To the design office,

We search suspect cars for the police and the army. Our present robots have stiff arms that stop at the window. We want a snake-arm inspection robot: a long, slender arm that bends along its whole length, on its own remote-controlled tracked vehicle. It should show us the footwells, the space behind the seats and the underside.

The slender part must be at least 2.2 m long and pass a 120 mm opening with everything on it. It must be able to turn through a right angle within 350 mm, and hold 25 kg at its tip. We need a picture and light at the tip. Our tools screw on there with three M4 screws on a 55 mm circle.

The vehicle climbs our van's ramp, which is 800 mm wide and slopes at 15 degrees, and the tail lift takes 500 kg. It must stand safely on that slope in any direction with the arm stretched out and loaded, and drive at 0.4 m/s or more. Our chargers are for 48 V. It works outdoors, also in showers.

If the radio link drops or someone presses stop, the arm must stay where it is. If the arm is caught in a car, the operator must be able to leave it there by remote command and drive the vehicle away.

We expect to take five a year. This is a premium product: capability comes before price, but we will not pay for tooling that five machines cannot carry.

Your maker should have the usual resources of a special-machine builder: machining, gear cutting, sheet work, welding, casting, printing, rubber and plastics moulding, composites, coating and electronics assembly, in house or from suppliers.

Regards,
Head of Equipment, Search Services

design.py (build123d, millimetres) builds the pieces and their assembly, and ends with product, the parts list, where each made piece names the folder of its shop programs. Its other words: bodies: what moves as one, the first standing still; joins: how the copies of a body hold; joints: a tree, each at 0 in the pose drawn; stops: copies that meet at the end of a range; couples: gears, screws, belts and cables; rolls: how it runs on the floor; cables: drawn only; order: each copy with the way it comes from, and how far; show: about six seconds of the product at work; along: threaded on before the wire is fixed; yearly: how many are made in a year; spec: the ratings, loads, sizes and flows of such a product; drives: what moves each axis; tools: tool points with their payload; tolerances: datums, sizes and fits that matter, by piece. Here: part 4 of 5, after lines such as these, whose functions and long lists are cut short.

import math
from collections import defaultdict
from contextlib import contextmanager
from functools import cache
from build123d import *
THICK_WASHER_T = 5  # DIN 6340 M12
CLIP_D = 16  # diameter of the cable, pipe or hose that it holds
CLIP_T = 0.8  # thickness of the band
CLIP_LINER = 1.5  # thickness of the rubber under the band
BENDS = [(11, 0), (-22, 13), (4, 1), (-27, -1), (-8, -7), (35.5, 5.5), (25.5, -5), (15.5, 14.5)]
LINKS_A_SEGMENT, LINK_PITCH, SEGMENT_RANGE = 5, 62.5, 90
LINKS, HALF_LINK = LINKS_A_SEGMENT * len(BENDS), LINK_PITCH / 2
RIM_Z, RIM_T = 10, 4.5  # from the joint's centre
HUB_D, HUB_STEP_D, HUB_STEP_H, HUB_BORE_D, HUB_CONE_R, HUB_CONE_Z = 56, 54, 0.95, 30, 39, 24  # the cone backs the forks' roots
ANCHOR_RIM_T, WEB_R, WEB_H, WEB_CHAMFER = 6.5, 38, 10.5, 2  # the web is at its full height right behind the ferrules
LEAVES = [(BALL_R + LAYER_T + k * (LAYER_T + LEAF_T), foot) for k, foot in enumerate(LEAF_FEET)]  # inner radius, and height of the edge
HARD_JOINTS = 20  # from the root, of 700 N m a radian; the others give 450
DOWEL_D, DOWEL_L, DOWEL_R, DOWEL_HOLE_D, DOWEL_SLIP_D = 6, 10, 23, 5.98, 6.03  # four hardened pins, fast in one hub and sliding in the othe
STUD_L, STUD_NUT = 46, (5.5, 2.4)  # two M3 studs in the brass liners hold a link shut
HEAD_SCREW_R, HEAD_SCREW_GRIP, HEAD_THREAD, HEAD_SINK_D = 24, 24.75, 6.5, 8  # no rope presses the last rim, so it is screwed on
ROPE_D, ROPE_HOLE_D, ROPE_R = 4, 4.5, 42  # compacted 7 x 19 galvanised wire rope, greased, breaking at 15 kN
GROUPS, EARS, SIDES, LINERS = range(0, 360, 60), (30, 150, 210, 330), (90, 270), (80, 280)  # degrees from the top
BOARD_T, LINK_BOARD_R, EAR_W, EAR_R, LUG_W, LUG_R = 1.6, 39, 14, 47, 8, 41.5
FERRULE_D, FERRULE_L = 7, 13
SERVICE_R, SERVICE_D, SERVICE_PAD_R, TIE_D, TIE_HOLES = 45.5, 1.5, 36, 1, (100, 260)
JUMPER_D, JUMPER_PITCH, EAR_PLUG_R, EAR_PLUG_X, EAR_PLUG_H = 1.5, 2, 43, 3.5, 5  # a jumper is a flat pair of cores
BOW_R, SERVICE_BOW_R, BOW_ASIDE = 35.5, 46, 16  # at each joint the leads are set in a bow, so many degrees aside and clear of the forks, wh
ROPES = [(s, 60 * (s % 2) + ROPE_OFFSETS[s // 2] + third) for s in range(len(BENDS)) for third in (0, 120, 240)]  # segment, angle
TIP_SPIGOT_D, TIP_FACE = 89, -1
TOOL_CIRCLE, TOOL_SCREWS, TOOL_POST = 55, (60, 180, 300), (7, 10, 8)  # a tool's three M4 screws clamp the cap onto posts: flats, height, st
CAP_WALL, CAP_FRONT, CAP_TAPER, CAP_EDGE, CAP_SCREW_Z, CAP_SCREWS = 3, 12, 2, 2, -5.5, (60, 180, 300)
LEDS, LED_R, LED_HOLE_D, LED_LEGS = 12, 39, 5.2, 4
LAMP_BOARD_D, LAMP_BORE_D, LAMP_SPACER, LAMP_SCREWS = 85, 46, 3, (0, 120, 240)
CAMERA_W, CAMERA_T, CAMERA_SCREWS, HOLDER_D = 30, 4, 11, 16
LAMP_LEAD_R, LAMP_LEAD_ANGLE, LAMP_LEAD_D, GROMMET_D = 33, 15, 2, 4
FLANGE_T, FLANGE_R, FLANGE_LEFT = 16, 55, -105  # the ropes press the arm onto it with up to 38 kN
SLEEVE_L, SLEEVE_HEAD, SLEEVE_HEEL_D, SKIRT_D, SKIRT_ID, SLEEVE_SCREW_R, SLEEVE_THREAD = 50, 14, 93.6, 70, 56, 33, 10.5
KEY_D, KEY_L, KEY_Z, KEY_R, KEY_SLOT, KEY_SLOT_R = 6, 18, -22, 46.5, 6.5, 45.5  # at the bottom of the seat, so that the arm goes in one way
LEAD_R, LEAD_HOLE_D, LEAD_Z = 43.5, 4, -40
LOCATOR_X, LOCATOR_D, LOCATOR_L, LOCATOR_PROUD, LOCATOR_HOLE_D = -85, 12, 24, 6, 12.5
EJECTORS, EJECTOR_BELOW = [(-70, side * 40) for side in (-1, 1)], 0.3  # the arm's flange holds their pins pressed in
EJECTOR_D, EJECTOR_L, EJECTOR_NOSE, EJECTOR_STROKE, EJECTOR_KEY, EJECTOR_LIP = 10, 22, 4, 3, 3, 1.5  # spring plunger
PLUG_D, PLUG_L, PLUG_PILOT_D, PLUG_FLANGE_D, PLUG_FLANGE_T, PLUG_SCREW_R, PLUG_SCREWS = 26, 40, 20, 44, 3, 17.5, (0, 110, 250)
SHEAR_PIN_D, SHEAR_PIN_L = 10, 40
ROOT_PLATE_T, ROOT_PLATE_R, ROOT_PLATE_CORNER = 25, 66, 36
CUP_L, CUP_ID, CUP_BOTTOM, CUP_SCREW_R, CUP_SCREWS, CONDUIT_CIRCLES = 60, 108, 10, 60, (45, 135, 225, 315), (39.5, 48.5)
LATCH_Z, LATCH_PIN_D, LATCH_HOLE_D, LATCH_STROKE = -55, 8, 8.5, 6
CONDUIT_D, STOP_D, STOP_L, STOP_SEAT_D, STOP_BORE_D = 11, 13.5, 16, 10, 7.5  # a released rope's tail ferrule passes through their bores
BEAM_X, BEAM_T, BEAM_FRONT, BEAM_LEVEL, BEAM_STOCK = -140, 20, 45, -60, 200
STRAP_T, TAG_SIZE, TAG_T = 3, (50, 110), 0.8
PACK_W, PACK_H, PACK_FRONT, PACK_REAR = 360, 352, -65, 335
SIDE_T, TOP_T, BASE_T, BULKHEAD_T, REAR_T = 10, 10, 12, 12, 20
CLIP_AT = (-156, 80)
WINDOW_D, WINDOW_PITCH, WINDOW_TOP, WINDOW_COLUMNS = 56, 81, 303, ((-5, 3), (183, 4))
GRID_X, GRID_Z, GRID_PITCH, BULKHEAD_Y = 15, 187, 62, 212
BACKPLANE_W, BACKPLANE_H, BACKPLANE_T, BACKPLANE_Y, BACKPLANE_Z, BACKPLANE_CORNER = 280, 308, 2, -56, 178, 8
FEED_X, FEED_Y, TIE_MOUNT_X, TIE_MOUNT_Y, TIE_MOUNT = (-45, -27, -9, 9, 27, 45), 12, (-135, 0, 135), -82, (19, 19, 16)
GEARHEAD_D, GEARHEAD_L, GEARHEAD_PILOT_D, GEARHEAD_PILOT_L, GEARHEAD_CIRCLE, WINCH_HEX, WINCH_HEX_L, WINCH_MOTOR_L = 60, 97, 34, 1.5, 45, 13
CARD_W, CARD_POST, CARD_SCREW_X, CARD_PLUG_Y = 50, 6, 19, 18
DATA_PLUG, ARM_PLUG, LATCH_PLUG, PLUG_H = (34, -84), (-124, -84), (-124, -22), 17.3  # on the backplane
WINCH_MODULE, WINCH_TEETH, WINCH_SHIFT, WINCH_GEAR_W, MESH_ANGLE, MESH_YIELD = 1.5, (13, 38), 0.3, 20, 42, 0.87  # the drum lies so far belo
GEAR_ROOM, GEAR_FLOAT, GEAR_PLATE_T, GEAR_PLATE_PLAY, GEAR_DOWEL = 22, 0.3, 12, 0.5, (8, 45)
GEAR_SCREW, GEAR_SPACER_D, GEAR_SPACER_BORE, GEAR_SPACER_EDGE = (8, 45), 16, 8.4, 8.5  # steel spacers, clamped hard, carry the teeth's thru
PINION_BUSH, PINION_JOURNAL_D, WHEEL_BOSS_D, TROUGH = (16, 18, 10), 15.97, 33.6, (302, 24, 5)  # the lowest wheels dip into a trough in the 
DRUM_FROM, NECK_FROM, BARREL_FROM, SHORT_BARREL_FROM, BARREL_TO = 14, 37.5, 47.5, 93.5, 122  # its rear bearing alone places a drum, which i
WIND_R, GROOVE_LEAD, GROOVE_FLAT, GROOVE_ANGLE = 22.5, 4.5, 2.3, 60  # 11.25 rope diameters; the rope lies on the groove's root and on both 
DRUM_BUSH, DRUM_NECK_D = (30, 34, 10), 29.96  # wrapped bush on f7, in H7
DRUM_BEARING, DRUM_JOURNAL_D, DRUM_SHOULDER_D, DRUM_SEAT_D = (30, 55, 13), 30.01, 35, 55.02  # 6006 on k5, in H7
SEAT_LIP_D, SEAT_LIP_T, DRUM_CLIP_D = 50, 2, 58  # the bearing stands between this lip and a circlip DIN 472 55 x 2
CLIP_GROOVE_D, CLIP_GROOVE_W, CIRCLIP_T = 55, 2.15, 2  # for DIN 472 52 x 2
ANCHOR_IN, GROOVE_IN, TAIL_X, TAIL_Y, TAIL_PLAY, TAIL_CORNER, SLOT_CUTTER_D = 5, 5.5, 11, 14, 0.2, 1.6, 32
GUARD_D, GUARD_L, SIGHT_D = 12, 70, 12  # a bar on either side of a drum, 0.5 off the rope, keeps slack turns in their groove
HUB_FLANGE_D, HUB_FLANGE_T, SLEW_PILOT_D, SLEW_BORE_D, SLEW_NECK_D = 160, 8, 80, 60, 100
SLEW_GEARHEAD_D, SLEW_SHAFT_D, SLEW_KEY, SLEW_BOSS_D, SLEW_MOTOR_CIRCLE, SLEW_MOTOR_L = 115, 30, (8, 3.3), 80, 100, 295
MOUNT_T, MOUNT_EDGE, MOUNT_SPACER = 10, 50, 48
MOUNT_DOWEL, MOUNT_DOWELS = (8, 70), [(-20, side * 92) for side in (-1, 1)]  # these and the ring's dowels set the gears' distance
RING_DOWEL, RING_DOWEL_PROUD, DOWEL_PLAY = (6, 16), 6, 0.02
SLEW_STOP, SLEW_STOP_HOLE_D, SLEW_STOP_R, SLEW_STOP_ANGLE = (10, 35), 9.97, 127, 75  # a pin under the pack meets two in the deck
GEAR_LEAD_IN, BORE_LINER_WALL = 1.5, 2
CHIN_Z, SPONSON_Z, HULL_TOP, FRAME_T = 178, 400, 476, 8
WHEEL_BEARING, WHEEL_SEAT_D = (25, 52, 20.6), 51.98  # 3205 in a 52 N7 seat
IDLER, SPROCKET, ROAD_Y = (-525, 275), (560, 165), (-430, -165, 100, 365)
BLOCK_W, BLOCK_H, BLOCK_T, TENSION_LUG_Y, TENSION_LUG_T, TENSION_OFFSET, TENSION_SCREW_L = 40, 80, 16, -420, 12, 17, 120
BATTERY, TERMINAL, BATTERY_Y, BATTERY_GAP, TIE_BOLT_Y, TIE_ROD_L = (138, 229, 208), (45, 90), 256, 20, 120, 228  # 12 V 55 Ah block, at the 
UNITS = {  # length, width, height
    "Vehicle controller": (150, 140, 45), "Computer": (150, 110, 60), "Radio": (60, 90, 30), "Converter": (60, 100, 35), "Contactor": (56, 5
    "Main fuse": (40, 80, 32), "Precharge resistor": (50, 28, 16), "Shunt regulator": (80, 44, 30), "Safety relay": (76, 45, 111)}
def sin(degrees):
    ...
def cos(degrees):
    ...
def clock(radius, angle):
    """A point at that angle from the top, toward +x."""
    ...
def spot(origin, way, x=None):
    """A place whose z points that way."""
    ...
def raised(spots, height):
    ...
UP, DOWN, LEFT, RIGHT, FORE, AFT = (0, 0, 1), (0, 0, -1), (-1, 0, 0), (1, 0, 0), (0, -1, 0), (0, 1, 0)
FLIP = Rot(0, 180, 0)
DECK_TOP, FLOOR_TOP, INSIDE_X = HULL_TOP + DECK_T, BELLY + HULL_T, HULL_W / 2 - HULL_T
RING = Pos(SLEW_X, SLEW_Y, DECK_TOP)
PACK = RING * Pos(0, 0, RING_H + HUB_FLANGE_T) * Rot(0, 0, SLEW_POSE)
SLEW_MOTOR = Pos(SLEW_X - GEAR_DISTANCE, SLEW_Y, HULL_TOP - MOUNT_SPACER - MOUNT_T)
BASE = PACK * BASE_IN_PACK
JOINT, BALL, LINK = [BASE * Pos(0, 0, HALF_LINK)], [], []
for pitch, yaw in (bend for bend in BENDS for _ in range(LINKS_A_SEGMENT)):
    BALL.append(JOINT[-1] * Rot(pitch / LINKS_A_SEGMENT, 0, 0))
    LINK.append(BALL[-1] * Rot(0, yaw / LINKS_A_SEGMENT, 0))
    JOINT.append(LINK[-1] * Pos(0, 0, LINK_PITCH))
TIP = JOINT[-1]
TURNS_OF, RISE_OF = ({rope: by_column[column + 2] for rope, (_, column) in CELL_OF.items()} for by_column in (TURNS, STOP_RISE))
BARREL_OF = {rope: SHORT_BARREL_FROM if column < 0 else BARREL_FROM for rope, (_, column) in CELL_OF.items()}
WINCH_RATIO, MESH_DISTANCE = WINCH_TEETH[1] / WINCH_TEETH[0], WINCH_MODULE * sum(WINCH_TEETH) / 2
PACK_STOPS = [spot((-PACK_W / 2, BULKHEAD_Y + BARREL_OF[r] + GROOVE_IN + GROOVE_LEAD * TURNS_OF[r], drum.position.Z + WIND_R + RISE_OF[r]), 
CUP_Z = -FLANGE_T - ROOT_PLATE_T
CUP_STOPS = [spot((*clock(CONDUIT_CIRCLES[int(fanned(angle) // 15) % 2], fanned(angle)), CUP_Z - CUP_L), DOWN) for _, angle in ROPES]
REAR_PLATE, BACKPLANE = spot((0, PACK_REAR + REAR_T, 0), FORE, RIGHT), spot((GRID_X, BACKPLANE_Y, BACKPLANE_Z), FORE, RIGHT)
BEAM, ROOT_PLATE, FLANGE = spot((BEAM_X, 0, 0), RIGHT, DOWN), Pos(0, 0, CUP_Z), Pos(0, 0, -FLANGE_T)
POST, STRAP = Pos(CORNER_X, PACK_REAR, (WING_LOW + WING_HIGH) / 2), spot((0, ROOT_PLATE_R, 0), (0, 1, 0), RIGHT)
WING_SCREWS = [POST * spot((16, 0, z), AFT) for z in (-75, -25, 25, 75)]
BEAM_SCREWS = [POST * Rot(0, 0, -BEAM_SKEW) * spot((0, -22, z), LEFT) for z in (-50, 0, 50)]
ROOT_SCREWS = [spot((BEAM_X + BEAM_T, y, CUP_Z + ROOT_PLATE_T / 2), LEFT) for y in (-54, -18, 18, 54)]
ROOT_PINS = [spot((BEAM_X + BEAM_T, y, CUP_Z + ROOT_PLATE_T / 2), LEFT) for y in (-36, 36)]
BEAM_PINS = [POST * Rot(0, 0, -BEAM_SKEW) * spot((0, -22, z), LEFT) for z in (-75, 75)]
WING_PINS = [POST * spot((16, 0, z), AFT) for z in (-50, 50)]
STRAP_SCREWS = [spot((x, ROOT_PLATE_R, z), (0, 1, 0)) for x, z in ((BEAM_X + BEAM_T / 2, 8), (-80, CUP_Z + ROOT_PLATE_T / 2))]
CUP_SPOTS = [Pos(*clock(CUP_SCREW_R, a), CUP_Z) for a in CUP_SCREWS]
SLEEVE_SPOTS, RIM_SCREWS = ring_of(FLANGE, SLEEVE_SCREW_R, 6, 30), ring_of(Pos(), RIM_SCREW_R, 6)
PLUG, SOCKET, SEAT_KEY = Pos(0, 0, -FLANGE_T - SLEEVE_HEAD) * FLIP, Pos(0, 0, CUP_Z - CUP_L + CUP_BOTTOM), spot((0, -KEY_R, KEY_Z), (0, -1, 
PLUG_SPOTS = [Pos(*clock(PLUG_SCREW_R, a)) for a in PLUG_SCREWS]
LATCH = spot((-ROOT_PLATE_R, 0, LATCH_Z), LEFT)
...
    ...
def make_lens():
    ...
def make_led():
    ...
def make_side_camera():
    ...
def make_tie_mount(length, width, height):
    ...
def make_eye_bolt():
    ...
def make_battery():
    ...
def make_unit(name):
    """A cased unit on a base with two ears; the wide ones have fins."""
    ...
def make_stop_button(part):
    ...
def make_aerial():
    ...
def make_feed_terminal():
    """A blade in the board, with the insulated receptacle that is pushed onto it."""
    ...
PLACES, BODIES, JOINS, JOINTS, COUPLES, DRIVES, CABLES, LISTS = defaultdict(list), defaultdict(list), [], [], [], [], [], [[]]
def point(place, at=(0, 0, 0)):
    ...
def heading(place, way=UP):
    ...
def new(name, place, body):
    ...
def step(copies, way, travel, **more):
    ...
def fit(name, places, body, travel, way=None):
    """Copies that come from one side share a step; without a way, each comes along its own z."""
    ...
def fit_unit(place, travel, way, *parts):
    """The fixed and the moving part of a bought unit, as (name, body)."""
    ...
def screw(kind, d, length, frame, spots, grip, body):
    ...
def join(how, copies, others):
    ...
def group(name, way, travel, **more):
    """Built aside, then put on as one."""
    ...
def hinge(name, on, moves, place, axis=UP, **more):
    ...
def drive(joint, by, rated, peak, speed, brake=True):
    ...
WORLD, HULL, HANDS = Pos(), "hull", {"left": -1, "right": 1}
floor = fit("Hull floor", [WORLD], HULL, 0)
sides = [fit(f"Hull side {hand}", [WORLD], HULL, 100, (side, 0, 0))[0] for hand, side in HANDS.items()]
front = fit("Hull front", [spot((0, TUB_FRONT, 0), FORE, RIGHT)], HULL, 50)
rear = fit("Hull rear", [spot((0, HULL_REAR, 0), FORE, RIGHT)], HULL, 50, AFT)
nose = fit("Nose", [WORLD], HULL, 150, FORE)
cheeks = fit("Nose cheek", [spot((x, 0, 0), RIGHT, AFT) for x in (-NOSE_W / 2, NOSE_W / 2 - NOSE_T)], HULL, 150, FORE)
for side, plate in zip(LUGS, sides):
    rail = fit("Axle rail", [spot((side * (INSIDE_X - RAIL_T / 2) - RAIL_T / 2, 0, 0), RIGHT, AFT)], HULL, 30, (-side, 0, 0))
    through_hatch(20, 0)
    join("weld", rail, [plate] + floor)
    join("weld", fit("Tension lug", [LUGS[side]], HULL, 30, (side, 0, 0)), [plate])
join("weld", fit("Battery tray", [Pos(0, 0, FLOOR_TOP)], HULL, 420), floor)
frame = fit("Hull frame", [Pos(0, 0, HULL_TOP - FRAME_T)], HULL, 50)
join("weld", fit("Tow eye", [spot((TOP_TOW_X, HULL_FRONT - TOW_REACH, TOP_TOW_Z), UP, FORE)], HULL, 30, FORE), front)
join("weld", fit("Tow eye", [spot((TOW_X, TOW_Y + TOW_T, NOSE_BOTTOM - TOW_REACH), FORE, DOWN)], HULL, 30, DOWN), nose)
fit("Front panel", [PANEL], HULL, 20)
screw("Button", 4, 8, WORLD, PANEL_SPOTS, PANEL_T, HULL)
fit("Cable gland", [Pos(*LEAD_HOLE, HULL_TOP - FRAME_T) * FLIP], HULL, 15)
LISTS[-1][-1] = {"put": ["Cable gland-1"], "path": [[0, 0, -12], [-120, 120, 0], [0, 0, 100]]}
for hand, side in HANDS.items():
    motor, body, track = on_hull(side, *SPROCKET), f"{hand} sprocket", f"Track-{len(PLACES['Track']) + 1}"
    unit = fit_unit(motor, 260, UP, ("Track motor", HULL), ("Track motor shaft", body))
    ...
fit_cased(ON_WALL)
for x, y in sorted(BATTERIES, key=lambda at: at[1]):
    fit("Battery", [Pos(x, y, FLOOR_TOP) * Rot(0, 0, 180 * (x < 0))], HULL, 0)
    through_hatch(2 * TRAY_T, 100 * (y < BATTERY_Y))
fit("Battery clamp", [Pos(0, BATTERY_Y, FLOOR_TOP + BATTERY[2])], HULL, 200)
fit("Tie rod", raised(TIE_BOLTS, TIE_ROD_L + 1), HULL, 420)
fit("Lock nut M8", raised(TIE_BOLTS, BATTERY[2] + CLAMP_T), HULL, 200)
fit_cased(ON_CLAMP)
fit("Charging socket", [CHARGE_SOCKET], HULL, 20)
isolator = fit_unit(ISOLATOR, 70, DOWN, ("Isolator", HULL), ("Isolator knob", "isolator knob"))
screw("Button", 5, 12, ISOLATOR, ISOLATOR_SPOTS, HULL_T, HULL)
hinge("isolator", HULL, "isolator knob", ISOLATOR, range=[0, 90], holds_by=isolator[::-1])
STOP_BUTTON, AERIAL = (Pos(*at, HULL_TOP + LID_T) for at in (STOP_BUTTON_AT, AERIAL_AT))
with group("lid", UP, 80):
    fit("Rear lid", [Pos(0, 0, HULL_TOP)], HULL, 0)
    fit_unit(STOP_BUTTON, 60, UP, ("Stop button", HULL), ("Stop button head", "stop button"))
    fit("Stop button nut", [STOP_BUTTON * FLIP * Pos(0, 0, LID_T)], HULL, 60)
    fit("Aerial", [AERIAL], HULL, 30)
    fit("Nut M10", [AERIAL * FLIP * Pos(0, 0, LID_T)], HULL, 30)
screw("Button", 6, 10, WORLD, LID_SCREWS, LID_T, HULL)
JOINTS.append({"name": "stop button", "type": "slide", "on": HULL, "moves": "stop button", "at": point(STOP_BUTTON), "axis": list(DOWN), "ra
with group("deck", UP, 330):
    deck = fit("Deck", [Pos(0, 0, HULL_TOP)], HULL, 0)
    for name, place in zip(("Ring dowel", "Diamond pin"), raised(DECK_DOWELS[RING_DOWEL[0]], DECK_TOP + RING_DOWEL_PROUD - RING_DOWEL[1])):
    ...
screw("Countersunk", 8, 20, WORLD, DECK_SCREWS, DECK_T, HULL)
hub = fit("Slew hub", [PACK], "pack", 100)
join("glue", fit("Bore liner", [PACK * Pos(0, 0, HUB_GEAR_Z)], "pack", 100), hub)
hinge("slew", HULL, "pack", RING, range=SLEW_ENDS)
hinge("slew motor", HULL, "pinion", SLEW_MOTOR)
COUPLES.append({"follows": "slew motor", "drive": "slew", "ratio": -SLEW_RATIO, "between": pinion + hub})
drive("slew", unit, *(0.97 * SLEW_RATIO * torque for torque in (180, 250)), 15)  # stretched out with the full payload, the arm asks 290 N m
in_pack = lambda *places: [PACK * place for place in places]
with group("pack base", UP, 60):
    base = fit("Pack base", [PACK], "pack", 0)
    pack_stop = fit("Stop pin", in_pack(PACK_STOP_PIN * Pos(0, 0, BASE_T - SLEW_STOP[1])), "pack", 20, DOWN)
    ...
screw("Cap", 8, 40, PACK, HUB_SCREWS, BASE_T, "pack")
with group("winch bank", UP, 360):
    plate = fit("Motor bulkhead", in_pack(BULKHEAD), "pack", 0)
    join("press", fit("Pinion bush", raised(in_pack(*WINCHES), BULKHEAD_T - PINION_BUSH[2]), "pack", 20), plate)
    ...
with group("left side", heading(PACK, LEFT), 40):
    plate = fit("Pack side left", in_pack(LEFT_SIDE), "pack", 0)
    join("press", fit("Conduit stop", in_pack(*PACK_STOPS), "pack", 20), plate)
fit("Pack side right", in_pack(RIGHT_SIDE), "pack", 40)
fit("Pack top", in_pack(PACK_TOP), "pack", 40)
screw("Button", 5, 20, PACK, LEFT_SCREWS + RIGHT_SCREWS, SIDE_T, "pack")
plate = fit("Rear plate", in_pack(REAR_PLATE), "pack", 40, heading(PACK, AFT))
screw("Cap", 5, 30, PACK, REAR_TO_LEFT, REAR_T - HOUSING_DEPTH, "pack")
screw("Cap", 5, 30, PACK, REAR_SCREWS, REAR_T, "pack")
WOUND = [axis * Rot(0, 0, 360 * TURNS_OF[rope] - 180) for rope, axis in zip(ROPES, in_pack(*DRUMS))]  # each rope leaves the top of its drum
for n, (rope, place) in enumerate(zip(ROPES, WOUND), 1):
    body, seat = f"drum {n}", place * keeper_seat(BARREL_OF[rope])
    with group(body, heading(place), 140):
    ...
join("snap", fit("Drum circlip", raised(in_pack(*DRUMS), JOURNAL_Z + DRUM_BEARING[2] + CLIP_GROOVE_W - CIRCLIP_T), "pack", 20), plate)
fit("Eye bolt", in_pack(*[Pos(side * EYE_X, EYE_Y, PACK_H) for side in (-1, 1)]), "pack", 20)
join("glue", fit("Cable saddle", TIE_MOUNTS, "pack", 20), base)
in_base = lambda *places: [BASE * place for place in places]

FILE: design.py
pins = lambda frame, spots: fit("Shear pin", raised([frame * s for s in spots], BEAM_T - SHEAR_PIN_L), "pack", SHEAR_PIN_L + 2)
post = fit("Corner post", in_pack(POST), "pack", 30, heading(PACK, FORE))
screw("Cap", 8, 35, PACK, WING_SCREWS, REAR_T, "pack")
join("press", pins(PACK, WING_PINS), post)
fit("Side beam", in_base(BEAM), "pack", 40, heading(PACK, LEFT))
screw("Cap", 8, 35, PACK, BEAM_SCREWS, BEAM_T, "pack")
join("press", pins(PACK, BEAM_PINS), post)
with group("root", heading(BASE, (0, 1, 0)), 220):
    plate = fit("Root plate", in_base(ROOT_PLATE), "pack", 0)
    join("press", fit("Locating dowel", in_base(Pos(LOCATOR_X, 0, LOCATOR_PROUD - FLANGE_T - LOCATOR_L)), "pack", 20), plate)
    join("press", fit("Seat key", in_base(SEAT_KEY), "pack", 22), plate)
    for seat in in_base(*[Pos(*at, -FLANGE_T - EJECTOR_BELOW) for at in EJECTORS]):
        step([new("Ejector", seat, "pack"), new("Ejector pin", seat * Pos(0, 0, EJECTOR_BELOW - EJECTOR_STROKE), "pack")], heading(seat, DOWN), 30)
    with group("cup", heading(BASE, DOWN), 30):
        cup = fit("Conduit cup", in_base(ROOT_PLATE), "pack", 0)
        fit("Arm socket", in_base(SOCKET), "pack", 70)
        screw("Button", 3, 8, BASE * SOCKET, PLUG_SPOTS, PLUG_FLANGE_T, "pack")
        join("press", fit("Conduit stop", in_base(*CUP_STOPS), "pack", 20), cup)
        latch = fit_unit(BASE * LATCH, 30, UP, ("Latch solenoid", "pack"), ("Latch pin", "latch pin"))
    screw("Cap", 5, 25, BASE, CUP_SPOTS, ROOT_PLATE_T - 10, "pack")
screw("Cap", 10, 40, BASE, ROOT_SCREWS, BEAM_T, "pack")
join("press", pins(BASE, ROOT_PINS), plate)
fit("Corner strap", in_base(STRAP), "pack", 20)
screw("Button", 5, 10, BASE, STRAP_SCREWS, STRAP_T, "pack")
fit("Side camera", in_base(SIDE_CAMERA), "pack", 20)
screw("Cap", 5, 20, BASE, [SIDE_CAMERA], 4, "pack")
fit("Warning tag", in_base(TAG_SPOT), "pack", 60)
screw("Button", 3, 6, BASE, [TAG_SPOT], TAG_T, "pack")
JOINTS.append({"name": "arm release", "type": "slide", "on": "pack", "moves": "latch pin", "at": point(BASE * LATCH), "axis": heading(BASE * LATCH), "range": [0, LATCH_STROKE]})
drive("arm release", latch, 20, 40, 100, brake=False)

# arm
BOARD_BACK, BOARD_FRONT = HALF_LINK - HUB_STEP_H, HALF_LINK - HUB_STEP_H + BOARD_T  # clear of the second shoulder, so that the hubs bear on each other
BODY_OF = ["pack"] + [f"link {n}" for n in range(1, LINKS + 1)]
BEND_OF = [BENDS[k // LINKS_A_SEGMENT] for k in range(LINKS)]
last_link = lambda segment: LINKS_A_SEGMENT * (segment + 1) - 1
dowel_places = lambda face: [face * Pos(*at, -DOWEL_L / 2) for at in DOWEL_HOLES]


def fit_studs(n):
    fit("Link stud", [LINK[n - 1] * Pos(*at, LINK_PITCH - RIM_Z - STUD_L) * FLIP for at in LINER_HOLES], BODY_OF[n], 10)


def fit_nuts(n):
    """They come in from the side, through the gap of the joint."""
    for angle in LINERS:
        place = LINK[n - 1] * Location((*clock(ROPE_R, angle), RIM_Z), 90 - angle) * FLIP
        LISTS[-1].append({"put": [new("Nut M3", place, BODY_OF[n])], "path": [[4 * v for v in heading(place)], [15 * v for v in heading(place, LEFT)]]})

with group("arm", heading(BASE), 80, aside={latch[1]: [LATCH_STROKE * v for v in heading(BASE * LATCH)]}):
    fit("Base sleeve", in_base(FLANGE), "pack", 0)
    fit("Arm plug", in_base(PLUG), "pack", 60)
    screw("Button", 3, 8, BASE * PLUG, PLUG_SPOTS, PLUG_FLANGE_T, "pack")
    flange = fit("Base flange", in_base(FLANGE), "pack", 20)
    screw("Cap", 4, 25, BASE, SLEEVE_SPOTS, FLANGE_T, "pack")
    screw("Button", 3, 6, BASE, RIM_SCREWS, 0, "pack")
    root_dowels = fit("Link dowel", dowel_places(BASE), "pack", 20)
    join("press", root_dowels, flange)
    for k in range(LINKS):
        n, link = k + 1, LINK[k]
        core, body = f"ball {n}", BODY_OF[n]
        # A joint is cured and proof-loaded by itself, with no board near it. The joints are then stacked cold, and any link opens again at its two nuts.
        with group(f"joint {n}", heading(JOINT[k]), 60):
            ball = fit("Joint ball", [BALL[k]], core, 0)
            for owner, place, ways in ((BODY_OF[k], JOINT[k], PEG_WAYS[:2]), (body, link, PEG_WAYS[2:])):
                fit("Twist key", [place * spot((0, 0, 0), way, UP) for way in ways], owner, 20)
            shells = []
            for place in (BALL[k] * FLIP, BALL[k]):
                with group(f"shell {2 * k + len(shells) + 1}", heading(place), 30):
                    leaves = [new(name, place, core) for name in ("Interleaf", "Outer interleaf")]
                    step(leaves, heading(place), 0)
                    shells += fit("Rubber shell" if k < HARD_JOINTS else "Soft rubber shell", [place], core, 30)
                join("overmould", shells[-1:], leaves + ball)
            front = fit("Front vertebra", [JOINT[k] * FLIP], BODY_OF[k], 40)
            rear = fit("Vertebra" if n % LINKS_A_SEGMENT else "Anchor vertebra", [link], body, 40)
            join("press", fit("Link dowel", dowel_places(link * Pos(0, 0, HALF_LINK)), body, 20), rear)
            if k:
                fit_studs(k)
        join("overmould", shells[:1], front)
        join("overmould", shells[1:], rear)
        if k:
            fit_nuts(k)
        else:
            join("glue", root_dowels, front)  # with a retaining compound that lets go when warmed
        fit("Brass liner", [link * Pos(*at, LINER_Z) for at in LINER_HOLES], body, 30)
        fit("Ferrule", [link * Pos(*clock(ROPE_R, a), RIM_Z + ANCHOR_RIM_T) for s, a in ROPES if last_link(s) == k], body, 30)
        join("glue", fit("Link board", [link * Pos(0, 0, BOARD_BACK)], body, 30), rear)  # on a bead of silicone, which peels
        # The controller keeps a joint within 18 degrees any way; forks and rims meet at 20.
        for name, on, moves, place, axis, shell, bend in zip(("pitch", "yaw"), (BODY_OF[k], core), (core, body), (JOINT[k], BALL[k]), (RIGHT, AFT), shells, BEND_OF[k]):
            hinge(f"{name} {n}", on, moves, place, axis, range=[(end - bend) / LINKS_A_SEGMENT for end in (-SEGMENT_RANGE, SEGMENT_RANGE)], flexes=shell)
            if k % LINKS_A_SEGMENT:  # the ropes set a segment's whole bend and the rubber shares it out, to within 7 degrees a joint with the full payload; coupled one to one
                COUPLES.append({"follows": f"{name} {n}", "drive": f"{name} {n - k % LINKS_A_SEGMENT}", "ratio": 1, "cable": True})
    with group("head", heading(TIP), 60):
        fit("Tip vertebra", [TIP * FLIP], body, 0)
        fit_studs(LINKS)
    fit_nuts(LINKS)
    FACE = TIP * Pos(0, 0, TIP_FACE)
    screw("Cap", 4, 30, link, [Pos(*at, HALF_LINK) for at in HEAD_HOLES], HEAD_SCREW_GRIP, body)
    fit("Tool post", [FACE * Pos(*at) for at in TOOL_HOLES], body, 20)
    fit("Camera", [FACE], body, 20)
    screw("Cap", 2.5, 8, TIP, CAMERA_SPOTS, CAMERA_T, body)
    LAMP_SPOTS = [FACE * Pos(*clock(TOOL_CIRCLE / 2, a)) for a in LAMP_SCREWS]
    fit("Lamp spacer", LAMP_SPOTS, body, 20)
    with group("lamp", heading(TIP), 30):
        board = fit("Lamp board", [FACE * Pos(0, 0, LAMP_SPACER)], body, 0)
        join("solder", fit("LED", [FACE * Rot(0, 0, 360 * k / LEDS) * Pos(LED_R, 0, LAMP_SPACER + BOARD_T + LED_LEGS) * Rot(0, 0, 90) for k in range(LEDS)], body, 20), board)
    screw("Button", 4, 10, WORLD, LAMP_SPOTS, LAMP_SPACER + BOARD_T, body)
    with group("tip cap", heading(TIP), 40):
        cap = fit("Tip cap", [TIP], body, 0)
        join("glue", fit("Lead grommet", [TIP * Pos(*clock(LAMP_LEAD_R, LAMP_LEAD_ANGLE), CAP_FRONT - CAP_WALL - 1)], body, 20), cap)
    screw("Countersunk", 3, 8, TIP, CAP_SPOTS, CAP_WALL, body)
    fit("Lens", [TIP], body, 20)  # silicone, which is not drawn, seals the cap round lens, LEDs and lead, and on its rim, posts and screws

# A segment's three winches set its pitch and yaw together. Each gearhead measures its torque, by which the cards keep 200 N in the slackest rope and limit the tautest;
# the encoders are absolute, so the ropes' lengths are known at power-on. Each drum turns with every joint that its rope crosses;
GEARHEAD_RATED, GEARHEAD_PEAK, GEARHEAD_SPEED = 50, 75, 111  # N m and degrees a second
WINCH_RATED, WINCH_PEAK = (MESH_YIELD * WINCH_RATIO * torque for torque in (GEARHEAD_RATED, GEARHEAD_PEAK))  # 127 and 191 N m at the drum: 5.7 and 8.5 kN in the rope
WINCH_SPEED = GEARHEAD_SPEED / WINCH_RATIO  # 15 mm/s
LEVER = LINKS_A_SEGMENT * ROPE_R / WIND_R
pay_out = lambda angle: {"pitch": LEVER * cos(angle), "yaw": -LEVER * sin(angle)}  # drum's degrees for one of each joint of the segment
TENSIONERS = []
for s in range(len(BENDS)):
    own = [n for n, rope in enumerate(ROPES) if rope[0] == s]
    for name in ("pitch", "yaw"):
        n = own.pop(max(range(len(own)), key=lambda i: abs(pay_out(ROPES[own[i]][1])[name])))
        joint = f"{name} {LINKS_A_SEGMENT * s + 1}"
        COUPLES.append({"follows": f"winch {n + 1}", "drive": joint, "ratio": round(pay_out(ROPES[n][1])[name], 2), "cable": True})
        # Rated at what one winch gives in the ropes' weakest direction: 1,028 N m over a segment's five joints. The ropes of all outer segments cross this one
        # and bring their own moment with them, so its winches bear only the step to the next segment: 640 N m at most in the straight, laden arm.
        # The tautest rope then carries 3.6 kN, and 5 kN as the arm stands, with the rubber's spring; friction makes that 4 and 5.8 kN at the drum.
        drive(joint, MOTORS[n], *(LEVER * cos(30) * torque for torque in (WINCH_RATED, WINCH_PEAK)), WINCH_SPEED / LEVER)
        if s:
            DRIVES[-1]["with"] = f"{name} {LINKS_A_SEGMENT * (s - 1) + 1}"
    TENSIONERS.append(own[0])
    drive(f"winch {own[0] + 1}", MOTORS[own[0]], WINCH_RATED, WINCH_PEAK, WINCH_SPEED)


# ---------------------------------------------------------------- ropes and wiring
def run(body, place, *stations):
    """Points of a cable on one body: (x, y, z), or (x, y, z, way) where its direction is set."""
    return [[body, point(place, s[:3]), heading(place, s[3]) if len(s) > 3 else None] for s in stations]


def cable(d, finish, *runs):
    through = [list(station) for part in runs for station in part]
    for k, station in enumerate(through):
        before, here, after = (Vector(through[i][1]) for i in (max(k - 1, 0), k, min(k + 1, len(through) - 1)))
        legs = [leg.normalized() for leg in (here - before, after - here) if leg.length]
        station[2] = station[2] or [round(v, 4) for v in sum(legs, Vector()).normalized()]
    CABLES.append({"d": d, "finish": finish, "through": through})


RIMS = (RIM_Z + RIM_T / 2, LINK_PITCH - RIM_Z - RIM_T / 2)
HALF_BENT = [JOINT[k] * Rot(pitch / LINKS_A_SEGMENT / 2, 0, 0) * Rot(0, yaw / LINKS_A_SEGMENT / 2, 0) for k, (pitch, yaw) in enumerate(BEND_OF)]


def along_arm(at, last, end):
    """From the root's rim, through every rim, to that height on the last link."""
    through = run("pack", BASE, (*at, HALF_LINK - RIMS[0], UP))
    for k in range(last + 1):
        through += run(f"ball {k + 1}", HALF_BENT[k], (*at, 0, UP)) + run(BODY_OF[k + 1], LINK[k], (*at, RIMS[0], UP), (*at, RIMS[1] if k < last else end, UP))
    return through


def from_plug(angle):
    """A lead of the arm, from the side of its plug through the sleeve's skirt and head, and the flange."""
    out = (sin(angle), cos(angle), 0)
    return run("pack", BASE, (*clock(PLUG_D / 2, angle), LEAD_Z, out), (*clock(SKIRT_D / 2, angle), LEAD_Z, out), (*clock(LEAD_R, angle), PLUG.position.Z, UP), (*clock(LEAD_R, angle), 1, UP))


def across_joint(k, angle, aside=0):
    """A lead from the notch of one rim to that of the next, with its slack; aside is in degrees. A jumper bows in between two forks, a service lead outside the ropes."""
    notch, away = clock(SERVICE_R, angle + aside), 1 if angle in EARS[::2] + SIDES[:1] else -1
    bow = clock(BOW_R if angle in EARS else SERVICE_BOW_R, angle + aside + away * BOW_ASIDE)
    return (run(BODY_OF[k], JOINT[k], (*notch, -RIM_Z - RIM_T, UP), (*notch, -RIM_Z, UP)) + run(f"ball {k + 1}", HALF_BENT[k], (*bow, 0, UP))
            + run(BODY_OF[k + 1], LINK[k], (*notch, RIM_Z, UP), (*notch, RIM_Z + ANCHOR_RIM_T, UP)))


for n, ((s, angle), drum, near, far) in enumerate(zip(ROPES, WOUND, in_pack(*PACK_STOPS), in_base(*CUP_STOPS)), 1):
    quarters, at, barrel = round(4 * TURNS_OF[s, angle]), clock(ROPE_R, angle), BARREL_OF[s, angle]
    wraps = [(x, TAIL_Y, barrel + ANCHOR_IN, RIGHT) for x in (TAIL_X - FERRULE_L, TAIL_X)]
    wraps += [(*clock(WIND_R, 90 * q), barrel + GROOVE_IN + GROOVE_LEAD * q / 4, (cos(90 * q), -sin(90 * q), GROOVE_LEAD / (2 * math.pi * WIND_R))) for q in range(1, quarters + 1)]
    conduit = run("pack", near, (0, 0, 4, UP), (0, 0, STOP_L, UP)) + run("pack", far, (0, 0, STOP_L, DOWN), (0, 0, 4, DOWN))
    cable(CONDUIT_D, "black plastic", conduit)  # a lined steel coil, which bears the rope's pull as thrust
    cable(ROPE_D, "zinc steel", run(f"drum {n}", drum, *wraps[:-1]), run("pack", drum, wraps[-1]), run("pack", near, (0, 0, -SIDE_T, UP)), conduit[1:3], run("pack", far, (0, 0, -CUP_BOTTOM, DOWN)),
          run("pack", BASE, (*at, PLUG.position.Z, UP)), along_arm(at, last_link(s), RIM_Z + ANCHOR_RIM_T + FERRULE_L))

for i, angle in enumerate(EARS):
    for k in range(LINKS):
        for aside in (-math.degrees(JUMPER_PITCH / 2 / EAR_PLUG_R), math.degrees(JUMPER_PITCH / 2 / EAR_PLUG_R)):
            start = run(BODY_OF[k], LINK[k - 1], (*ear_plug(angle + aside, False), BOARD_FRONT + EAR_PLUG_H, UP)) if k else from_plug(angle + aside)
            cable(JUMPER_D, ("red plastic", "brown plastic")[(k + i) % 2], start, across_joint(k, angle, aside), run(BODY_OF[k + 1], LINK[k], (*ear_plug(angle + aside, True), BOARD_BACK - EAR_PLUG_H, UP)))
for angle, hole in zip(SIDES, TIE_HOLES):
    cable(SERVICE_D, "black plastic", from_plug(angle), *[across_joint(k, angle) for k in range(LINKS)], run(BODY_OF[-1], LINK[-1], (*clock(SERVICE_PAD_R, angle), BOARD_BACK)))
    for k in range(LINKS):  # a lacing through the spare hole ties the lead into its notch at each end of its bow
        for body, place, z in ((BODY_OF[k], JOINT[k], -RIMS[0]), (BODY_OF[k + 1], LINK[k], RIMS[0])):
            eye, over = (*clock(ROPE_R + 1.5, hole), z), RIM_T / 2 + TIE_D
            cable(TIE_D, "white plastic", run(body, place, (*eye, UP), (*clock(SERVICE_R, (hole + angle) / 2), z + over), (*clock(SERVICE_R + SERVICE_D, angle), z, DOWN), (*clock(SERVICE_R, (hole + angle) / 2), z - over), (*eye, UP)))
cable(10, "black rubber", run("pack", BASE, (0, 0, PLUG.position.Z + 6, UP)), along_arm((0, 0), LINKS - 1, LINK_PITCH + TIP_FACE))
cable(LAMP_LEAD_D, "red plastic", run(BODY_OF[-1], TIP, (*ear_plug(EARS[0], False), BOARD_FRONT + EAR_PLUG_H - LINK_PITCH), (*clock(53, 29), -16), (*clock(57, 22), 6), (*clock(46, 18), 26),
                                      (*clock(LAMP_LEAD_R, LAMP_LEAD_ANGLE), CAP_FRONT + 2, DOWN), (*clock(LAMP_LEAD_R, LAMP_LEAD_ANGLE), TIP_FACE + LAMP_SPACER + BOARD_T, DOWN)))

# in the pack
CARD_TOP, SOCKET_TOP = BOARD_T + PLUG_H, PILLAR_L - WINCH_MOTOR_L - CARD_POST - PLUG_H
for card in CARDS:
    cable(4, "black plastic", run("pack", card, (22.5, 10, -26), (30, 10, -8, UP), (30, 10, 18, UP), (15, 14, 35), (0, CARD_PLUG_Y, CARD_TOP, DOWN)))
    cable(6, "white plastic", run("pack", card, (30, 10, -8, UP), (30, 10, 18, UP)))  # the lead's marker sleeve
    # a loop of 150 mm lets the backplane stand off its pillars while the leads are plugged in, row by row from the bottom
    cable(4, "black plastic", run("pack", card, (0, -CARD_PLUG_Y, CARD_TOP, UP), (-12, -22, 33), (-27, -8, 35), (-29, 12, 31), (-28, 20, 20), (-26, 8, 12), (-11, 0, 13), (0, 0, SOCKET_TOP, UP)))
(WINDOW_Y, windows), AISLE_X = WINDOW_COLUMNS[1], CLIP_AT[0]
WINDOW_Z = WINDOW_TOP - WINDOW_PITCH * (windows - 1)


def out_of_pack(plug, up):
    """From an angled plug behind the backplane's left edge, along the aisle beside the motors and through the clip there, out of the lowest window."""
    held = (*CLIP_AT, BASE_T + CLIP_T + CLIP_LINER + CLIP_D / 2 + up, AFT)
    return run("pack", PACK * BACKPLANE, (plug[0] - 8, plug[1], -PLUG_H, LEFT)) + run("pack", PACK, (AISLE_X, 5, BACKPLANE_Z + plug[1] - 25), held, (AISLE_X, WINDOW_Y - 45, WINDOW_Z + 2 * up - 15), (-PACK_W / 2 - 15, WINDOW_Y, WINDOW_Z + 2 * up, LEFT))


cable(10, "black rubber", out_of_pack(ARM_PLUG, -2.7), run("pack", BASE, (170, -160, -235), (70, -120, -215), (5, -35, -190), (0, 0, CUP_Z - CUP_L - 35, UP), (0, 0, SOCKET.position.Z - 6, UP)))
cable(5, "black rubber", out_of_pack(LATCH_PLUG, 5.2), run("pack", BASE, (150, -125, -215), (50, -115, -120), (-30, -100, -75), (-96, -60, LATCH_Z), (-96, -12.5, LATCH_Z, (0, 1, 0))))

# from the hull, up through the slew hub, to the backplane's feeds
top_of = lambda name, x=0, y=0, on=ON_CLAMP | ON_WALL: run(HULL, on[name], (x, y, UNITS[name][2], UP))
onto = lambda name, x=0, y=0, on=ON_CLAMP | ON_WALL: run(HULL, on[name], (x, y, UNITS[name][2] + 25, DOWN), (x, y, UNITS[name][2], DOWN))
FEED_SOURCES = [("Converter", -15, 35), ("Contactor", -12, 8), ("Pack fuse", -8, 15), ("Vehicle controller", 30, 55), ("Pack fuse", 8, 15), ("Vehicle controller", 50, 55)]
rise = lambda x: run(HULL, RING, (x, 660, -90, FORE), (x, 250, -120, FORE), (x, 70, -190, FORE), (x, 0, -110, UP)) + run("pack", PACK, (x, 0, -12, UP))
for k, (feed, source) in enumerate(zip(FEEDS, FEED_SOURCES)):
    x, z = 6.5 * (k - 3), BASE_T + 6
    lip = [(x, -40, z, FORE), (FEED_X[k] + GRID_X, -82, 40), (0.8 * FEED_X[k] + GRID_X, -96, 105)]
    if k < 2:  # the leads of the 12 V and the hold rail are laid along the lip, through the saddles
        y, eye = TIE_MOUNT_Y + 3.6 * (k - 0.5), BASE_T + 0.6 * TIE_MOUNT[2]
        lip = [(x - 6, -5, z - 4), (x - 35, -22, z - 2), (-140, -40 - 4 * k, z - 3), (-162 + 4 * k, -66, z, FORE)] + [(m, y, eye, RIGHT) for m in TIE_MOUNT_X] + [(160 - 4 * k, -86, 42), (100, -104 + 4 * k, 50 + 5 * k), (FEED_X[k] + GRID_X + 15, -100, 95)]
    cable(3.5 if k < 2 else 5, ("red plastic", "black plastic")[k % 2], top_of(*source), rise(x), run("pack", PACK, *lip), run("pack", feed, (0, -42, 14), (0, -17, 6.5, (0, 1, 0))))
cable(6, "grey plastic", top_of("Computer", 60, 0), run(HULL, WORLD, (20, 525, 345)), rise(21), run("pack", PACK, (21, -8, BASE_T + 6), (34, -48, BASE_T + 6, FORE), (76, -88, 45)), run("pack", PACK * BACKPLANE, (DATA_PLUG[0] + 12, DATA_PLUG[1] - 15, 36), (*DATA_PLUG, PLUG_H, DOWN)))

# the side camera's lead hangs from the bracket, with a plug to part it; the slack for the slew lies on the hull's front ledge, by its gland
LEAD_PLUG = spot((-174, -480, 557), (42, -10, -49))
for d, finish, low, high in ((10, "black rubber", 0, 10), (22, "yellow plastic", 10, 56), (10, "black rubber", 56, 66)):
    cable(d, finish, run("pack", LEAD_PLUG, (0, 0, low, UP), (0, 0, high, UP)))
LEAD_COUPLER = run("pack", spot((-213, -472, 618), (16, -2, -33)), (0, 0, 0, UP), (0, 0, 34, UP))
cable(14, "white plastic", LEAD_COUPLER)
cable(5, "light grey plastic", run("pack", BASE * SIDE_CAMERA, (-15, 36, 14, LEFT)), run("pack", BASE, (-135, 80, -92), (-95, 76, -72), (-40, 73, -30), (30, 70, -22)), run("pack", WORLD, (-236, -470, 707)), LEAD_COUPLER,
      run("pack", LEAD_PLUG, (0, 0, 0, UP), (0, 0, 66, UP)), run(HULL, WORLD, (-100, -528, HULL_TOP + 16), (0, -525, HULL_TOP + 3, RIGHT), (150, -525, HULL_TOP + 3, RIGHT), (165, -540, HULL_TOP + 3, FORE), (150, -555, HULL_TOP + 3, LEFT),
      (20, -555, HULL_TOP + 3, LEFT), (5, -540, HULL_TOP + 7, AFT), (20, -526, HULL_TOP + 9, RIGHT), (150, -532, HULL_TOP + 9, RIGHT), (LEAD_HOLE[0] - 50, -540, HULL_TOP + 4, RIGHT), (LEAD_HOLE[0] - 14, -540, HULL_TOP + 16, RIGHT),
      (*LEAD_HOLE, HULL_TOP, DOWN), (*LEAD_HOLE, HULL_TOP - 35, DOWN), (240, -500, 422), (205, -400, 418, AFT), (205, 380, 418, AFT), (40, 530, 400)), onto("Computer", 40, 30))

# in the hull
POLE_X, POLE_Z = (BATTERY[0] + BATTERY_GAP) / 2 + TERMINAL[0], FLOOR_TOP + BATTERY[2] + 6
POLE_Y = sorted({y + side * TERMINAL[1] for _, y in BATTERIES for side in (-1, 1)})
pole = lambda side, k, way: run(HULL, WORLD, (side * POLE_X, POLE_Y[k], POLE_Z, way))
via = lambda *stations: run(HULL, WORLD, *stations)
for a, b in (((-1, 1), (-1, 2)), ((-1, 3), (1, 3)), ((1, 2), (1, 1))):
    cable(9, "red rubber", pole(*a, UP), pole(*b, DOWN))
cable(9, "red rubber", pole(1, 0, UP), via((105, 117, 350), (60, 217, 375)), onto("Main fuse", 8, -25))
cable(9, "black rubber", pole(-1, 0, UP), via((-160, 117, 350), (-165, 400, 385, AFT), (0, 505, 385, RIGHT)), run(HULL, ISOLATOR, (-15, 0, -40, UP)))
cable(9, "black rubber", run(HULL, ISOLATOR, (15, 0, -40, DOWN)), via((185, 555, 370)), onto("Vehicle controller", 60, 10))
for d, y in ((9, -10), (3.5, 8)):  # the drives' rail and the hold rail each pass one pole of both contactors
    cable(d, "red rubber", top_of("Main fuse", -8, y - 15), via((-10, 235 + y, 425, FORE)), onto("Contactor", -12, y, ON_CLAMP))
    cable(d, "red rubber", top_of("Contactor", 12, y, ON_CLAMP), via((58, 260, 410 + y, AFT), (58, 460, 410 + y, AFT)), onto("Contactor", 12, y))
for side in HANDS.values():
    cable(3, "red rubber", top_of("Precharge resistor", 18 * side), via((75 + 3 * side, 200, 380, AFT), (75 + 3 * side, 460, 380, AFT)), onto("Contactor", 20 * side, -10))
cable(4, "red rubber", top_of("Shunt regulator", 25), via((66, 310, 362, AFT), (66, 480, 362, AFT)), onto("Vehicle controller", -50, 20))
cable(4, "black rubber", top_of("Shunt regulator", 33), via((84, 310, 362, AFT), (100, 480, 362, AFT)), onto("Vehicle controller", 50, 20))
cable(3.5, "red rubber", top_of("Contactor", -20, 8), via((15, 520, 385)), onto("Vehicle controller", -40, 40))
cable(9, "red rubber", top_of("Contactor", -12, -10), via((25, 525, 365)), onto("Vehicle controller", -60, 10))
cable(7, "red rubber", top_of("Contactor", 0, -20), via((60, 540, 400)), onto("Pack fuse", 0, -15))
cable(4, "black rubber", top_of("Main fuse", -12, 5), via((-60, 370, 372, AFT), (-60, 500, 372)), onto("Converter", 15, -35))
cable(4, "black rubber", top_of("Vehicle controller", -60, 40), via((0, 560, 370)), onto("Converter", 0, 10))
cable(4, "black rubber", top_of("Converter", -15, 10), via((-100, 550, 375)), onto("Computer", 0, 30))
cable(4, "black rubber", top_of("Computer", -40, 30), via((-165, 550, 350)), onto("Radio", 0, -30))
cable(4, "grey plastic", top_of("Computer", 60, -20), via((0, 555, 280)), onto("Vehicle controller", -60, -20))
cable(8, "black rubber", top_of("Vehicle controller", 60, -30), via((180, 500, 290), (185, 20, 280, FORE), (175, -170, 170)), run(HULL, SLEW_MOTOR, (30, 0, 17 - SLEW_MOTOR_L, LEFT)))
for side in HANDS.values():
    cable(11, "black rubber", top_of("Vehicle controller", 20 * side - 20, -20), via((45 + side * 30, 550, 270)), run(HULL, on_hull(side, *SPROCKET), (0, 42 * side, -188, (0, -side, 0))))
cable(4, "black rubber", top_of("Radio", 0, 30), via((-120, 540, 425), (120, 530, 420)), run(HULL, AERIAL, (0, 0, -16, UP)))
cable(4, "black rubber", top_of("Converter", 15, 35), via((-50, 490, 452, FORE)), onto("Safety relay", -30, 10))
cable(4, "yellow plastic", top_of("Computer", 20, 45), via((-60, 510, 420), (-25, 460, 455, FORE)), onto("Safety relay", -18, 10))
cable(5, "yellow plastic", top_of("Contactor", 0, 20), via((10, 480, 455, FORE)), onto("Safety relay", 0, 10))
cable(5, "yellow plastic", top_of("Contactor", 0, 20, ON_CLAMP), via((0, 280, 455, AFT), (0, 380, 455, AFT)), onto("Safety relay", 0, -10))
cable(5, "yellow plastic", top_of("Safety relay", 25, 10), via((45, 445, 435), (65, 475, 400), (80, 492, 392)), run(HULL, STOP_BUTTON, (0, 0, -47, UP)))
cable(7, "red rubber", top_of("Main fuse", 0, 25), via((48, 385, 352, AFT), (48, 450, 352, AFT), (5, 540, 325)), run(HULL, CHARGE_SOCKET, (3, 0, -10, UP)))
cable(7, "black rubber", run(HULL, ISOLATOR, (-15, 12, -40, DOWN)), via((100, 540, 370), (10, 560, 325)), run(HULL, CHARGE_SOCKET, (-4, 0, -10, UP)))

def every(name, piece):
    return [place * piece for place in PLACES[name]]


if __name__ == "__main__":
    assembly = Compound(children=[
        *every("Hull floor", make_hull_floor()),  # Hull floor
        *every("Hull side left", make_hull_side(left=True)),  # Hull side left
        *every("Hull side right", make_hull_side(left=False)),  # Hull side right
        *every("Hull front", make_hull_end(front=True)),  # Hull front
        *every("Hull rear", make_hull_end(front=False)),  # Hull rear
        *every("Hull frame", make_hull_frame()),  # Hull frame
        *every("Nose", make_nose()),  # Nose
        *every("Nose cheek", make_nose_cheek()),  # Nose cheek
        *every("Axle rail", make_axle_rail()),  # Axle rail
        *every("Cable gland", make_gland()),  # Cable gland
        *every("Tow eye", make_tow_eye()),  # Tow eye
        *every("Tension lug", make_tension_lug()),  # Tension lug
        *every("Front panel", make_front_panel()),  # Front panel
        *every("Track", make_track()),  # Track
        *every("Track motor", make_track_motor()),  # Track motor
        *every("Track motor shaft", make_track_shaft()),  # Track motor shaft
        *every("Sprocket", make_sprocket()),  # Sprocket
        *every("Guide ring", make_guide_ring()),  # Guide ring
        *every("Washer M12", make_tube(13, 35, THICK_WASHER_T)),  # Washer M12
        *every("Axle", make_axle()),  # Axle
        *every("Idler axle", make_axle(idler=True)),  # Idler axle
        *every("Tension block", make_tension_block()),  # Tension block
        *every("Wheel", make_wheel()),  # Wheel
        *every("Wheel bearing outer ring", make_bearing_ring(WHEEL_BEARING, outer=True)),  # Wheel bearing outer ring
        *every("Wheel bearing inner ring", make_bearing_ring(WHEEL_BEARING, outer=False)),  # Wheel bearing inner ring
        *every("Bore circlip", make_circlip(CLIP_GROOVE_D, -4.7, CIRCLIP_T)),  # Bore circlip
        *every("Shaft circlip", make_circlip(23.9, 3, 1.2)),  # Shaft circlip
        *every("Tie rod", make_threaded_rod(8, TIE_ROD_L)),  # Tie rod
        *every("Lock nut M8", make_nut(8, 13, 9.2)),  # Lock nut M8
        *every("Nut M10", make_nut(10, 16, 8.4)),  # Nut M10
        *every("Battery tray", make_battery_tray()),  # Battery tray
        *every("Battery", make_battery()),  # Battery
        *every("Battery clamp", make_battery_clamp()),  # Battery clamp
        *every("Vehicle controller", make_unit("Vehicle controller")),  # Vehicle controller
        *every("Computer", make_unit("Computer")),  # Computer
        *every("Radio", make_unit("Radio")),  # Radio
        *every("Converter", make_unit("Converter")),  # Converter
        *every("Contactor", make_unit("Contactor")),  # Contactor
        *every("Pack fuse", make_unit("Pack fuse")),  # Pack fuse
        *every("Main fuse", make_unit("Main fuse")),  # Main fuse
        *every("Precharge resistor", make_unit("Precharge resistor")),  # Precharge resistor
        *every("Shunt regulator", make_unit("Shunt regulator")),  # Shunt regulator
        *every("Safety relay", make_unit("Safety relay")),  # Safety relay
        *every("Charging socket", make_charging_socket()),  # Charging socket
        *every("Isolator", make_isolator("body")),  # Isolator
        *every("Isolator knob", make_isolator("knob")),  # Isolator knob
        *every("Rear lid", make_rear_lid()),  # Rear lid
        *every("Stop button", make_stop_button("body")),  # Stop button
        *every("Stop button head", make_stop_button("head")),  # Stop button head
        *every("Stop button nut", make_tube(22, 29, 6)),  # Stop button nut
        *every("Aerial", make_aerial()),  # Aerial
        *every("Deck", make_deck()),  # Deck
        *every("Ring dowel", make_dowel(*RING_DOWEL)),  # Ring dowel
        *every("Diamond pin", make_diamond_pin()),  # Diamond pin
        *every("Mount dowel", make_dowel(*MOUNT_DOWEL)),  # Mount dowel
        *every("Stop pin", make_dowel(*SLEW_STOP)),  # Stop pin
        *every("Slewing ring outer", make_slew_ring(outer=True)),  # Slewing ring outer
        *every("Slewing ring inner", make_slew_ring(outer=False)),  # Slewing ring inner
        *every("Mount spacer", make_tube(8.4, 20, MOUNT_SPACER)),  # Mount spacer
        *every("Slew mount", make_slew_mount()),  # Slew mount
        *every("Slew motor", make_slew_motor()),  # Slew motor
        *every("Slew motor shaft", make_slew_shaft()),  # Slew motor shaft
        *every("Slew pinion", make_slew_pinion()),  # Slew pinion
        *every("Slew hub", make_slew_hub()),  # Slew hub
        *every("Bore liner", make_tube(SLEW_BORE_D - 2 * BORE_LINER_WALL, SLEW_BORE_D - 0.1, BASE_T - HUB_GEAR_Z)),  # Bore liner
        *every("Pack base", make_pack_base()),  # Pack base
        *every("Pack foot", make_pack_foot()),  # Pack foot
        *every("Pack toe", make_pack_toe()),  # Pack toe
        *every("Board post", make_board_post()),  # Board post
        *every("Motor bulkhead", make_motor_bulkhead()),  # Motor bulkhead
        *every("Drum bush", make_tube(*DRUM_BUSH)),  # Drum bush
        *every("Pinion bush", make_tube(*PINION_BUSH)),  # Pinion bush
        *every("Gear dowel", make_dowel(*GEAR_DOWEL)),  # Gear dowel
        *every("Gear spacer", make_tube(GEAR_SPACER_BORE, GEAR_SPACER_D, GEAR_ROOM)),  # Gear spacer
        *every("Gear plate", make_gear_plate()),  # Gear plate
        *every("Winch pinion", make_winch_pinion()),  # Winch pinion
        *every("Winch wheel", make_winch_wheel()),  # Winch wheel
        *every("Rope guard", make_tube(6.2, GUARD_D, GUARD_L)),  # Rope guard
        *every("Winch motor", make_winch_motor()),  # Winch motor
        *every("Winch motor shaft", make_winch_shaft()),  # Winch motor shaft
        *every("Board pillar", make_board_pillar()),  # Board pillar
        *every("Winch drum", make_winch_drum(BARREL_FROM)),  # Winch drum
        *every("Short drum", make_winch_drum(SHORT_BARREL_FROM)),  # Short drum
        *every("Tail ferrule", make_tail_ferrule()),  # Tail ferrule
        *every("Ferrule keeper", make_ferrule_keeper()),  # Ferrule keeper
        *every("Drum circlip", make_circlip(DRUM_CLIP_D, -5, CIRCLIP_T)),  # Drum circlip
        *every("Servo card", make_servo_card()),  # Servo card
        *every("Backplane", make_backplane()),  # Backplane
        *every("Feed terminal", make_feed_terminal()),  # Feed terminal
        *every("Pack side left", make_pack_side(left=True)),  # Pack side left
        *every("Conduit stop", make_conduit_stop()),  # Conduit stop
        *every("Pack side right", make_pack_side(left=False)),  # Pack side right
        *every("Pack top", make_pack_top()),  # Pack top
        *every("Rear plate", make_rear_plate()),  # Rear plate
        *every("Drum bearing outer ring", make_bearing_ring(DRUM_BEARING, outer=True)),  # Drum bearing outer ring
        *every("Drum bearing inner ring", make_bearing_ring(DRUM_BEARING, outer=False)),  # Drum bearing inner ring
        *every("Eye bolt", make_eye_bolt()),  # Eye bolt
        *every("Cable saddle", make_tie_mount(*TIE_MOUNT)),  # Cable saddle
        *every("Cable clip", make_clip_band()),  # Cable clip
        *every("Cable clip liner", make_clip_liner()),  # Cable clip liner
        *every("Washer M5", make_tube(5.3, 10, 1)),  # Washer M5
        *every("Shear pin", make_dowel(SHEAR_PIN_D, SHEAR_PIN_L)),  # Shear pin
        *every("Corner post", make_corner_post()),  # Corner post
        *every("Side beam", make_side_beam()),  # Side beam
        *every("Root plate", make_root_plate()),  # Root plate
        *every("Locating dowel", make_dowel(LOCATOR_D, LOCATOR_L)),  # Locating dowel
        *every("Seat key", make_dowel(KEY_D, KEY_L)),  # Seat key
        *every("Ejector", make_ejector()),  # Ejector
        *every("Ejector pin", make_ejector_pin()),  # Ejector pin
        *every("Conduit cup", make_conduit_cup()),  # Conduit cup
        *every("Arm socket", make_connector(SOCKET_L, socket=True)),  # Arm socket
        *every("Latch solenoid", make_latch_coil()),  # Latch solenoid
        *every("Latch pin", make_latch_pin()),  # Latch pin
        *every("Corner strap", make_corner_strap()),  # Corner strap
        *every("Side camera", make_side_camera()),  # Side camera
        *every("Base sleeve", make_base_sleeve()),  # Base sleeve
        *every("Arm plug", make_connector(PLUG_L)),  # Arm plug
        *every("Base flange", make_base_flange()),  # Base flange
        *every("Link dowel", make_dowel(DOWEL_D, DOWEL_L)),  # Link dowel
        *every("Vertebra", make_vertebra()),  # Vertebra
        *every("Front vertebra", make_vertebra(front=True)),  # Front vertebra
        *every("Anchor vertebra", make_vertebra(anchor=True)),  # Anchor vertebra
        *every("Interleaf", make_interleaf(*LEAVES[0])),  # Interleaf
        *every("Outer interleaf", make_interleaf(*LEAVES[1])),  # Outer interleaf
        *every("Joint ball", make_joint_ball()),  # Joint ball
        *every("Rubber shell", make_rubber_shell()),  # Rubber shell
        *every("Soft rubber shell", make_rubber_shell()),  # Soft rubber shell
        *every("Twist key", make_twist_key()),  # Twist key
        *every("Link stud", make_threaded_rod(3, STUD_L)),  # Link stud
        *every("Nut M3", make_nut(3, *STUD_NUT)),  # Nut M3
        *every("Brass liner", make_brass_liner()),  # Brass liner
        *every("Link board", make_link_board()),  # Link board
        *every("Ferrule", make_tube(ROPE_D, FERRULE_D, FERRULE_L)),  # Ferrule
        *every("Tip vertebra", make_tip_vertebra()),  # Tip vertebra
        *every("Tool post", make_tool_post()),  # Tool post
        *every("Camera", make_camera()),  # Camera
        *every("Lamp spacer", make_tube(4.3, 8, LAMP_SPACER)),  # Lamp spacer
        *every("Lamp board", make_lamp_board()),  # Lamp board
        *every("LED", make_led()),  # LED
        *every("Tip cap", make_tip_cap()),  # Tip cap
        *every("Lead grommet", make_tube(LAMP_LEAD_D + 0.1, GROMMET_D - 0.1, CAP_WALL + 2)),  # Lead grommet
        *every("Lens", make_lens()),  # Lens
        *every("Warning tag", make_warning_tag()),  # Warning tag
        *every("Button screw M3x6", make_button_screw(3, 6)),  # Button screw M3x6
        *every("Button screw M3x8", make_button_screw(3, 8)),  # Button screw M3x8
        *every("Button screw M4x8", make_button_screw(4, 8)),  # Button screw M4x8
        *every("Button screw M4x10", make_button_screw(4, 10)),  # Button screw M4x10
        *every("Button screw M5x10", make_button_screw(5, 10)),  # Button screw M5x10
        *every("Button screw M5x12", make_button_screw(5, 12)),  # Button screw M5x12
        *every("Button screw M5x20", make_button_screw(5, 20)),  # Button screw M5x20
        *every("Button screw M6x10", make_button_screw(6, 10)),  # Button screw M6x10
        *every("Cap screw M2.5x8", make_cap_screw(2.5, 8)),  # Cap screw M2.5x8
        *every("Cap screw M4x16", make_cap_screw(4, 16)),  # Cap screw M4x16
        *every("Cap screw M4x20", make_cap_screw(4, 20)),  # Cap screw M4x20
        *every("Cap screw M4x25", make_cap_screw(4, 25)),  # Cap screw M4x25
        *every("Cap screw M4x30", make_cap_screw(4, 30)),  # Cap screw M4x30
        *every("Cap screw M5x8", make_cap_screw(5, 8)),  # Cap screw M5x8
        *every("Cap screw M5x20", make_cap_screw(5, 20)),  # Cap screw M5x20
        *every("Cap screw M5x25", make_cap_screw(5, 25)),  # Cap screw M5x25
        *every("Cap screw M5x30", make_cap_screw(5, 30)),  # Cap screw M5x30
        *every("Cap screw M6x16", make_cap_screw(6, 16)),  # Cap screw M6x16
        *every("Cap screw M6x20", make_cap_screw(6, 20)),  # Cap screw M6x20
        *every("Cap screw M6x80", make_cap_screw(6, 80)),  # Cap screw M6x80
        *every("Cap screw M8x16", make_cap_screw(8, 16)),  # Cap screw M8x16
        *every("Cap screw M8x30", make_cap_screw(8, 30)),  # Cap screw M8x30
        *every("Cap screw M8x35", make_cap_screw(8, 35)),  # Cap screw M8x35
        *every("Cap screw M8x40", make_cap_screw(8, 40)),  # Cap screw M8x40
        *every("Cap screw M8x45", make_cap_screw(*GEAR_SCREW)),  # Cap screw M8x45
        *every("Cap screw M8x70", make_cap_screw(8, 70)),  # Cap screw M8x70
        *every("Cap screw M10x40", make_cap_screw(10, 40)),  # Cap screw M10x40
        *every("Cap screw M12x25", make_cap_screw(12, 25)),  # Cap screw M12x25
        *every("Cap screw M12x35", make_cap_screw(12, 35)),  # Cap screw M12x35
        *every("Cap screw M12x110", make_cap_screw(12, 110)),  # Cap screw M12x110
        *every("Hex screw M10x120", make_hex_screw(10, TENSION_SCREW_L, 16, 6.4)),  # Hex screw M10x120
        *every("Countersunk screw M3x8", make_sunk_screw(3, 8)),  # Countersunk screw M3x8
        *every("Countersunk screw M8x20", make_sunk_screw(8, 20)),  # Countersunk screw M8x20
    ])


# ---------------------------------------------------------------- the product
ALUMINIUM, STEEL = "aluminium 6061-T6", "mild steel S235"
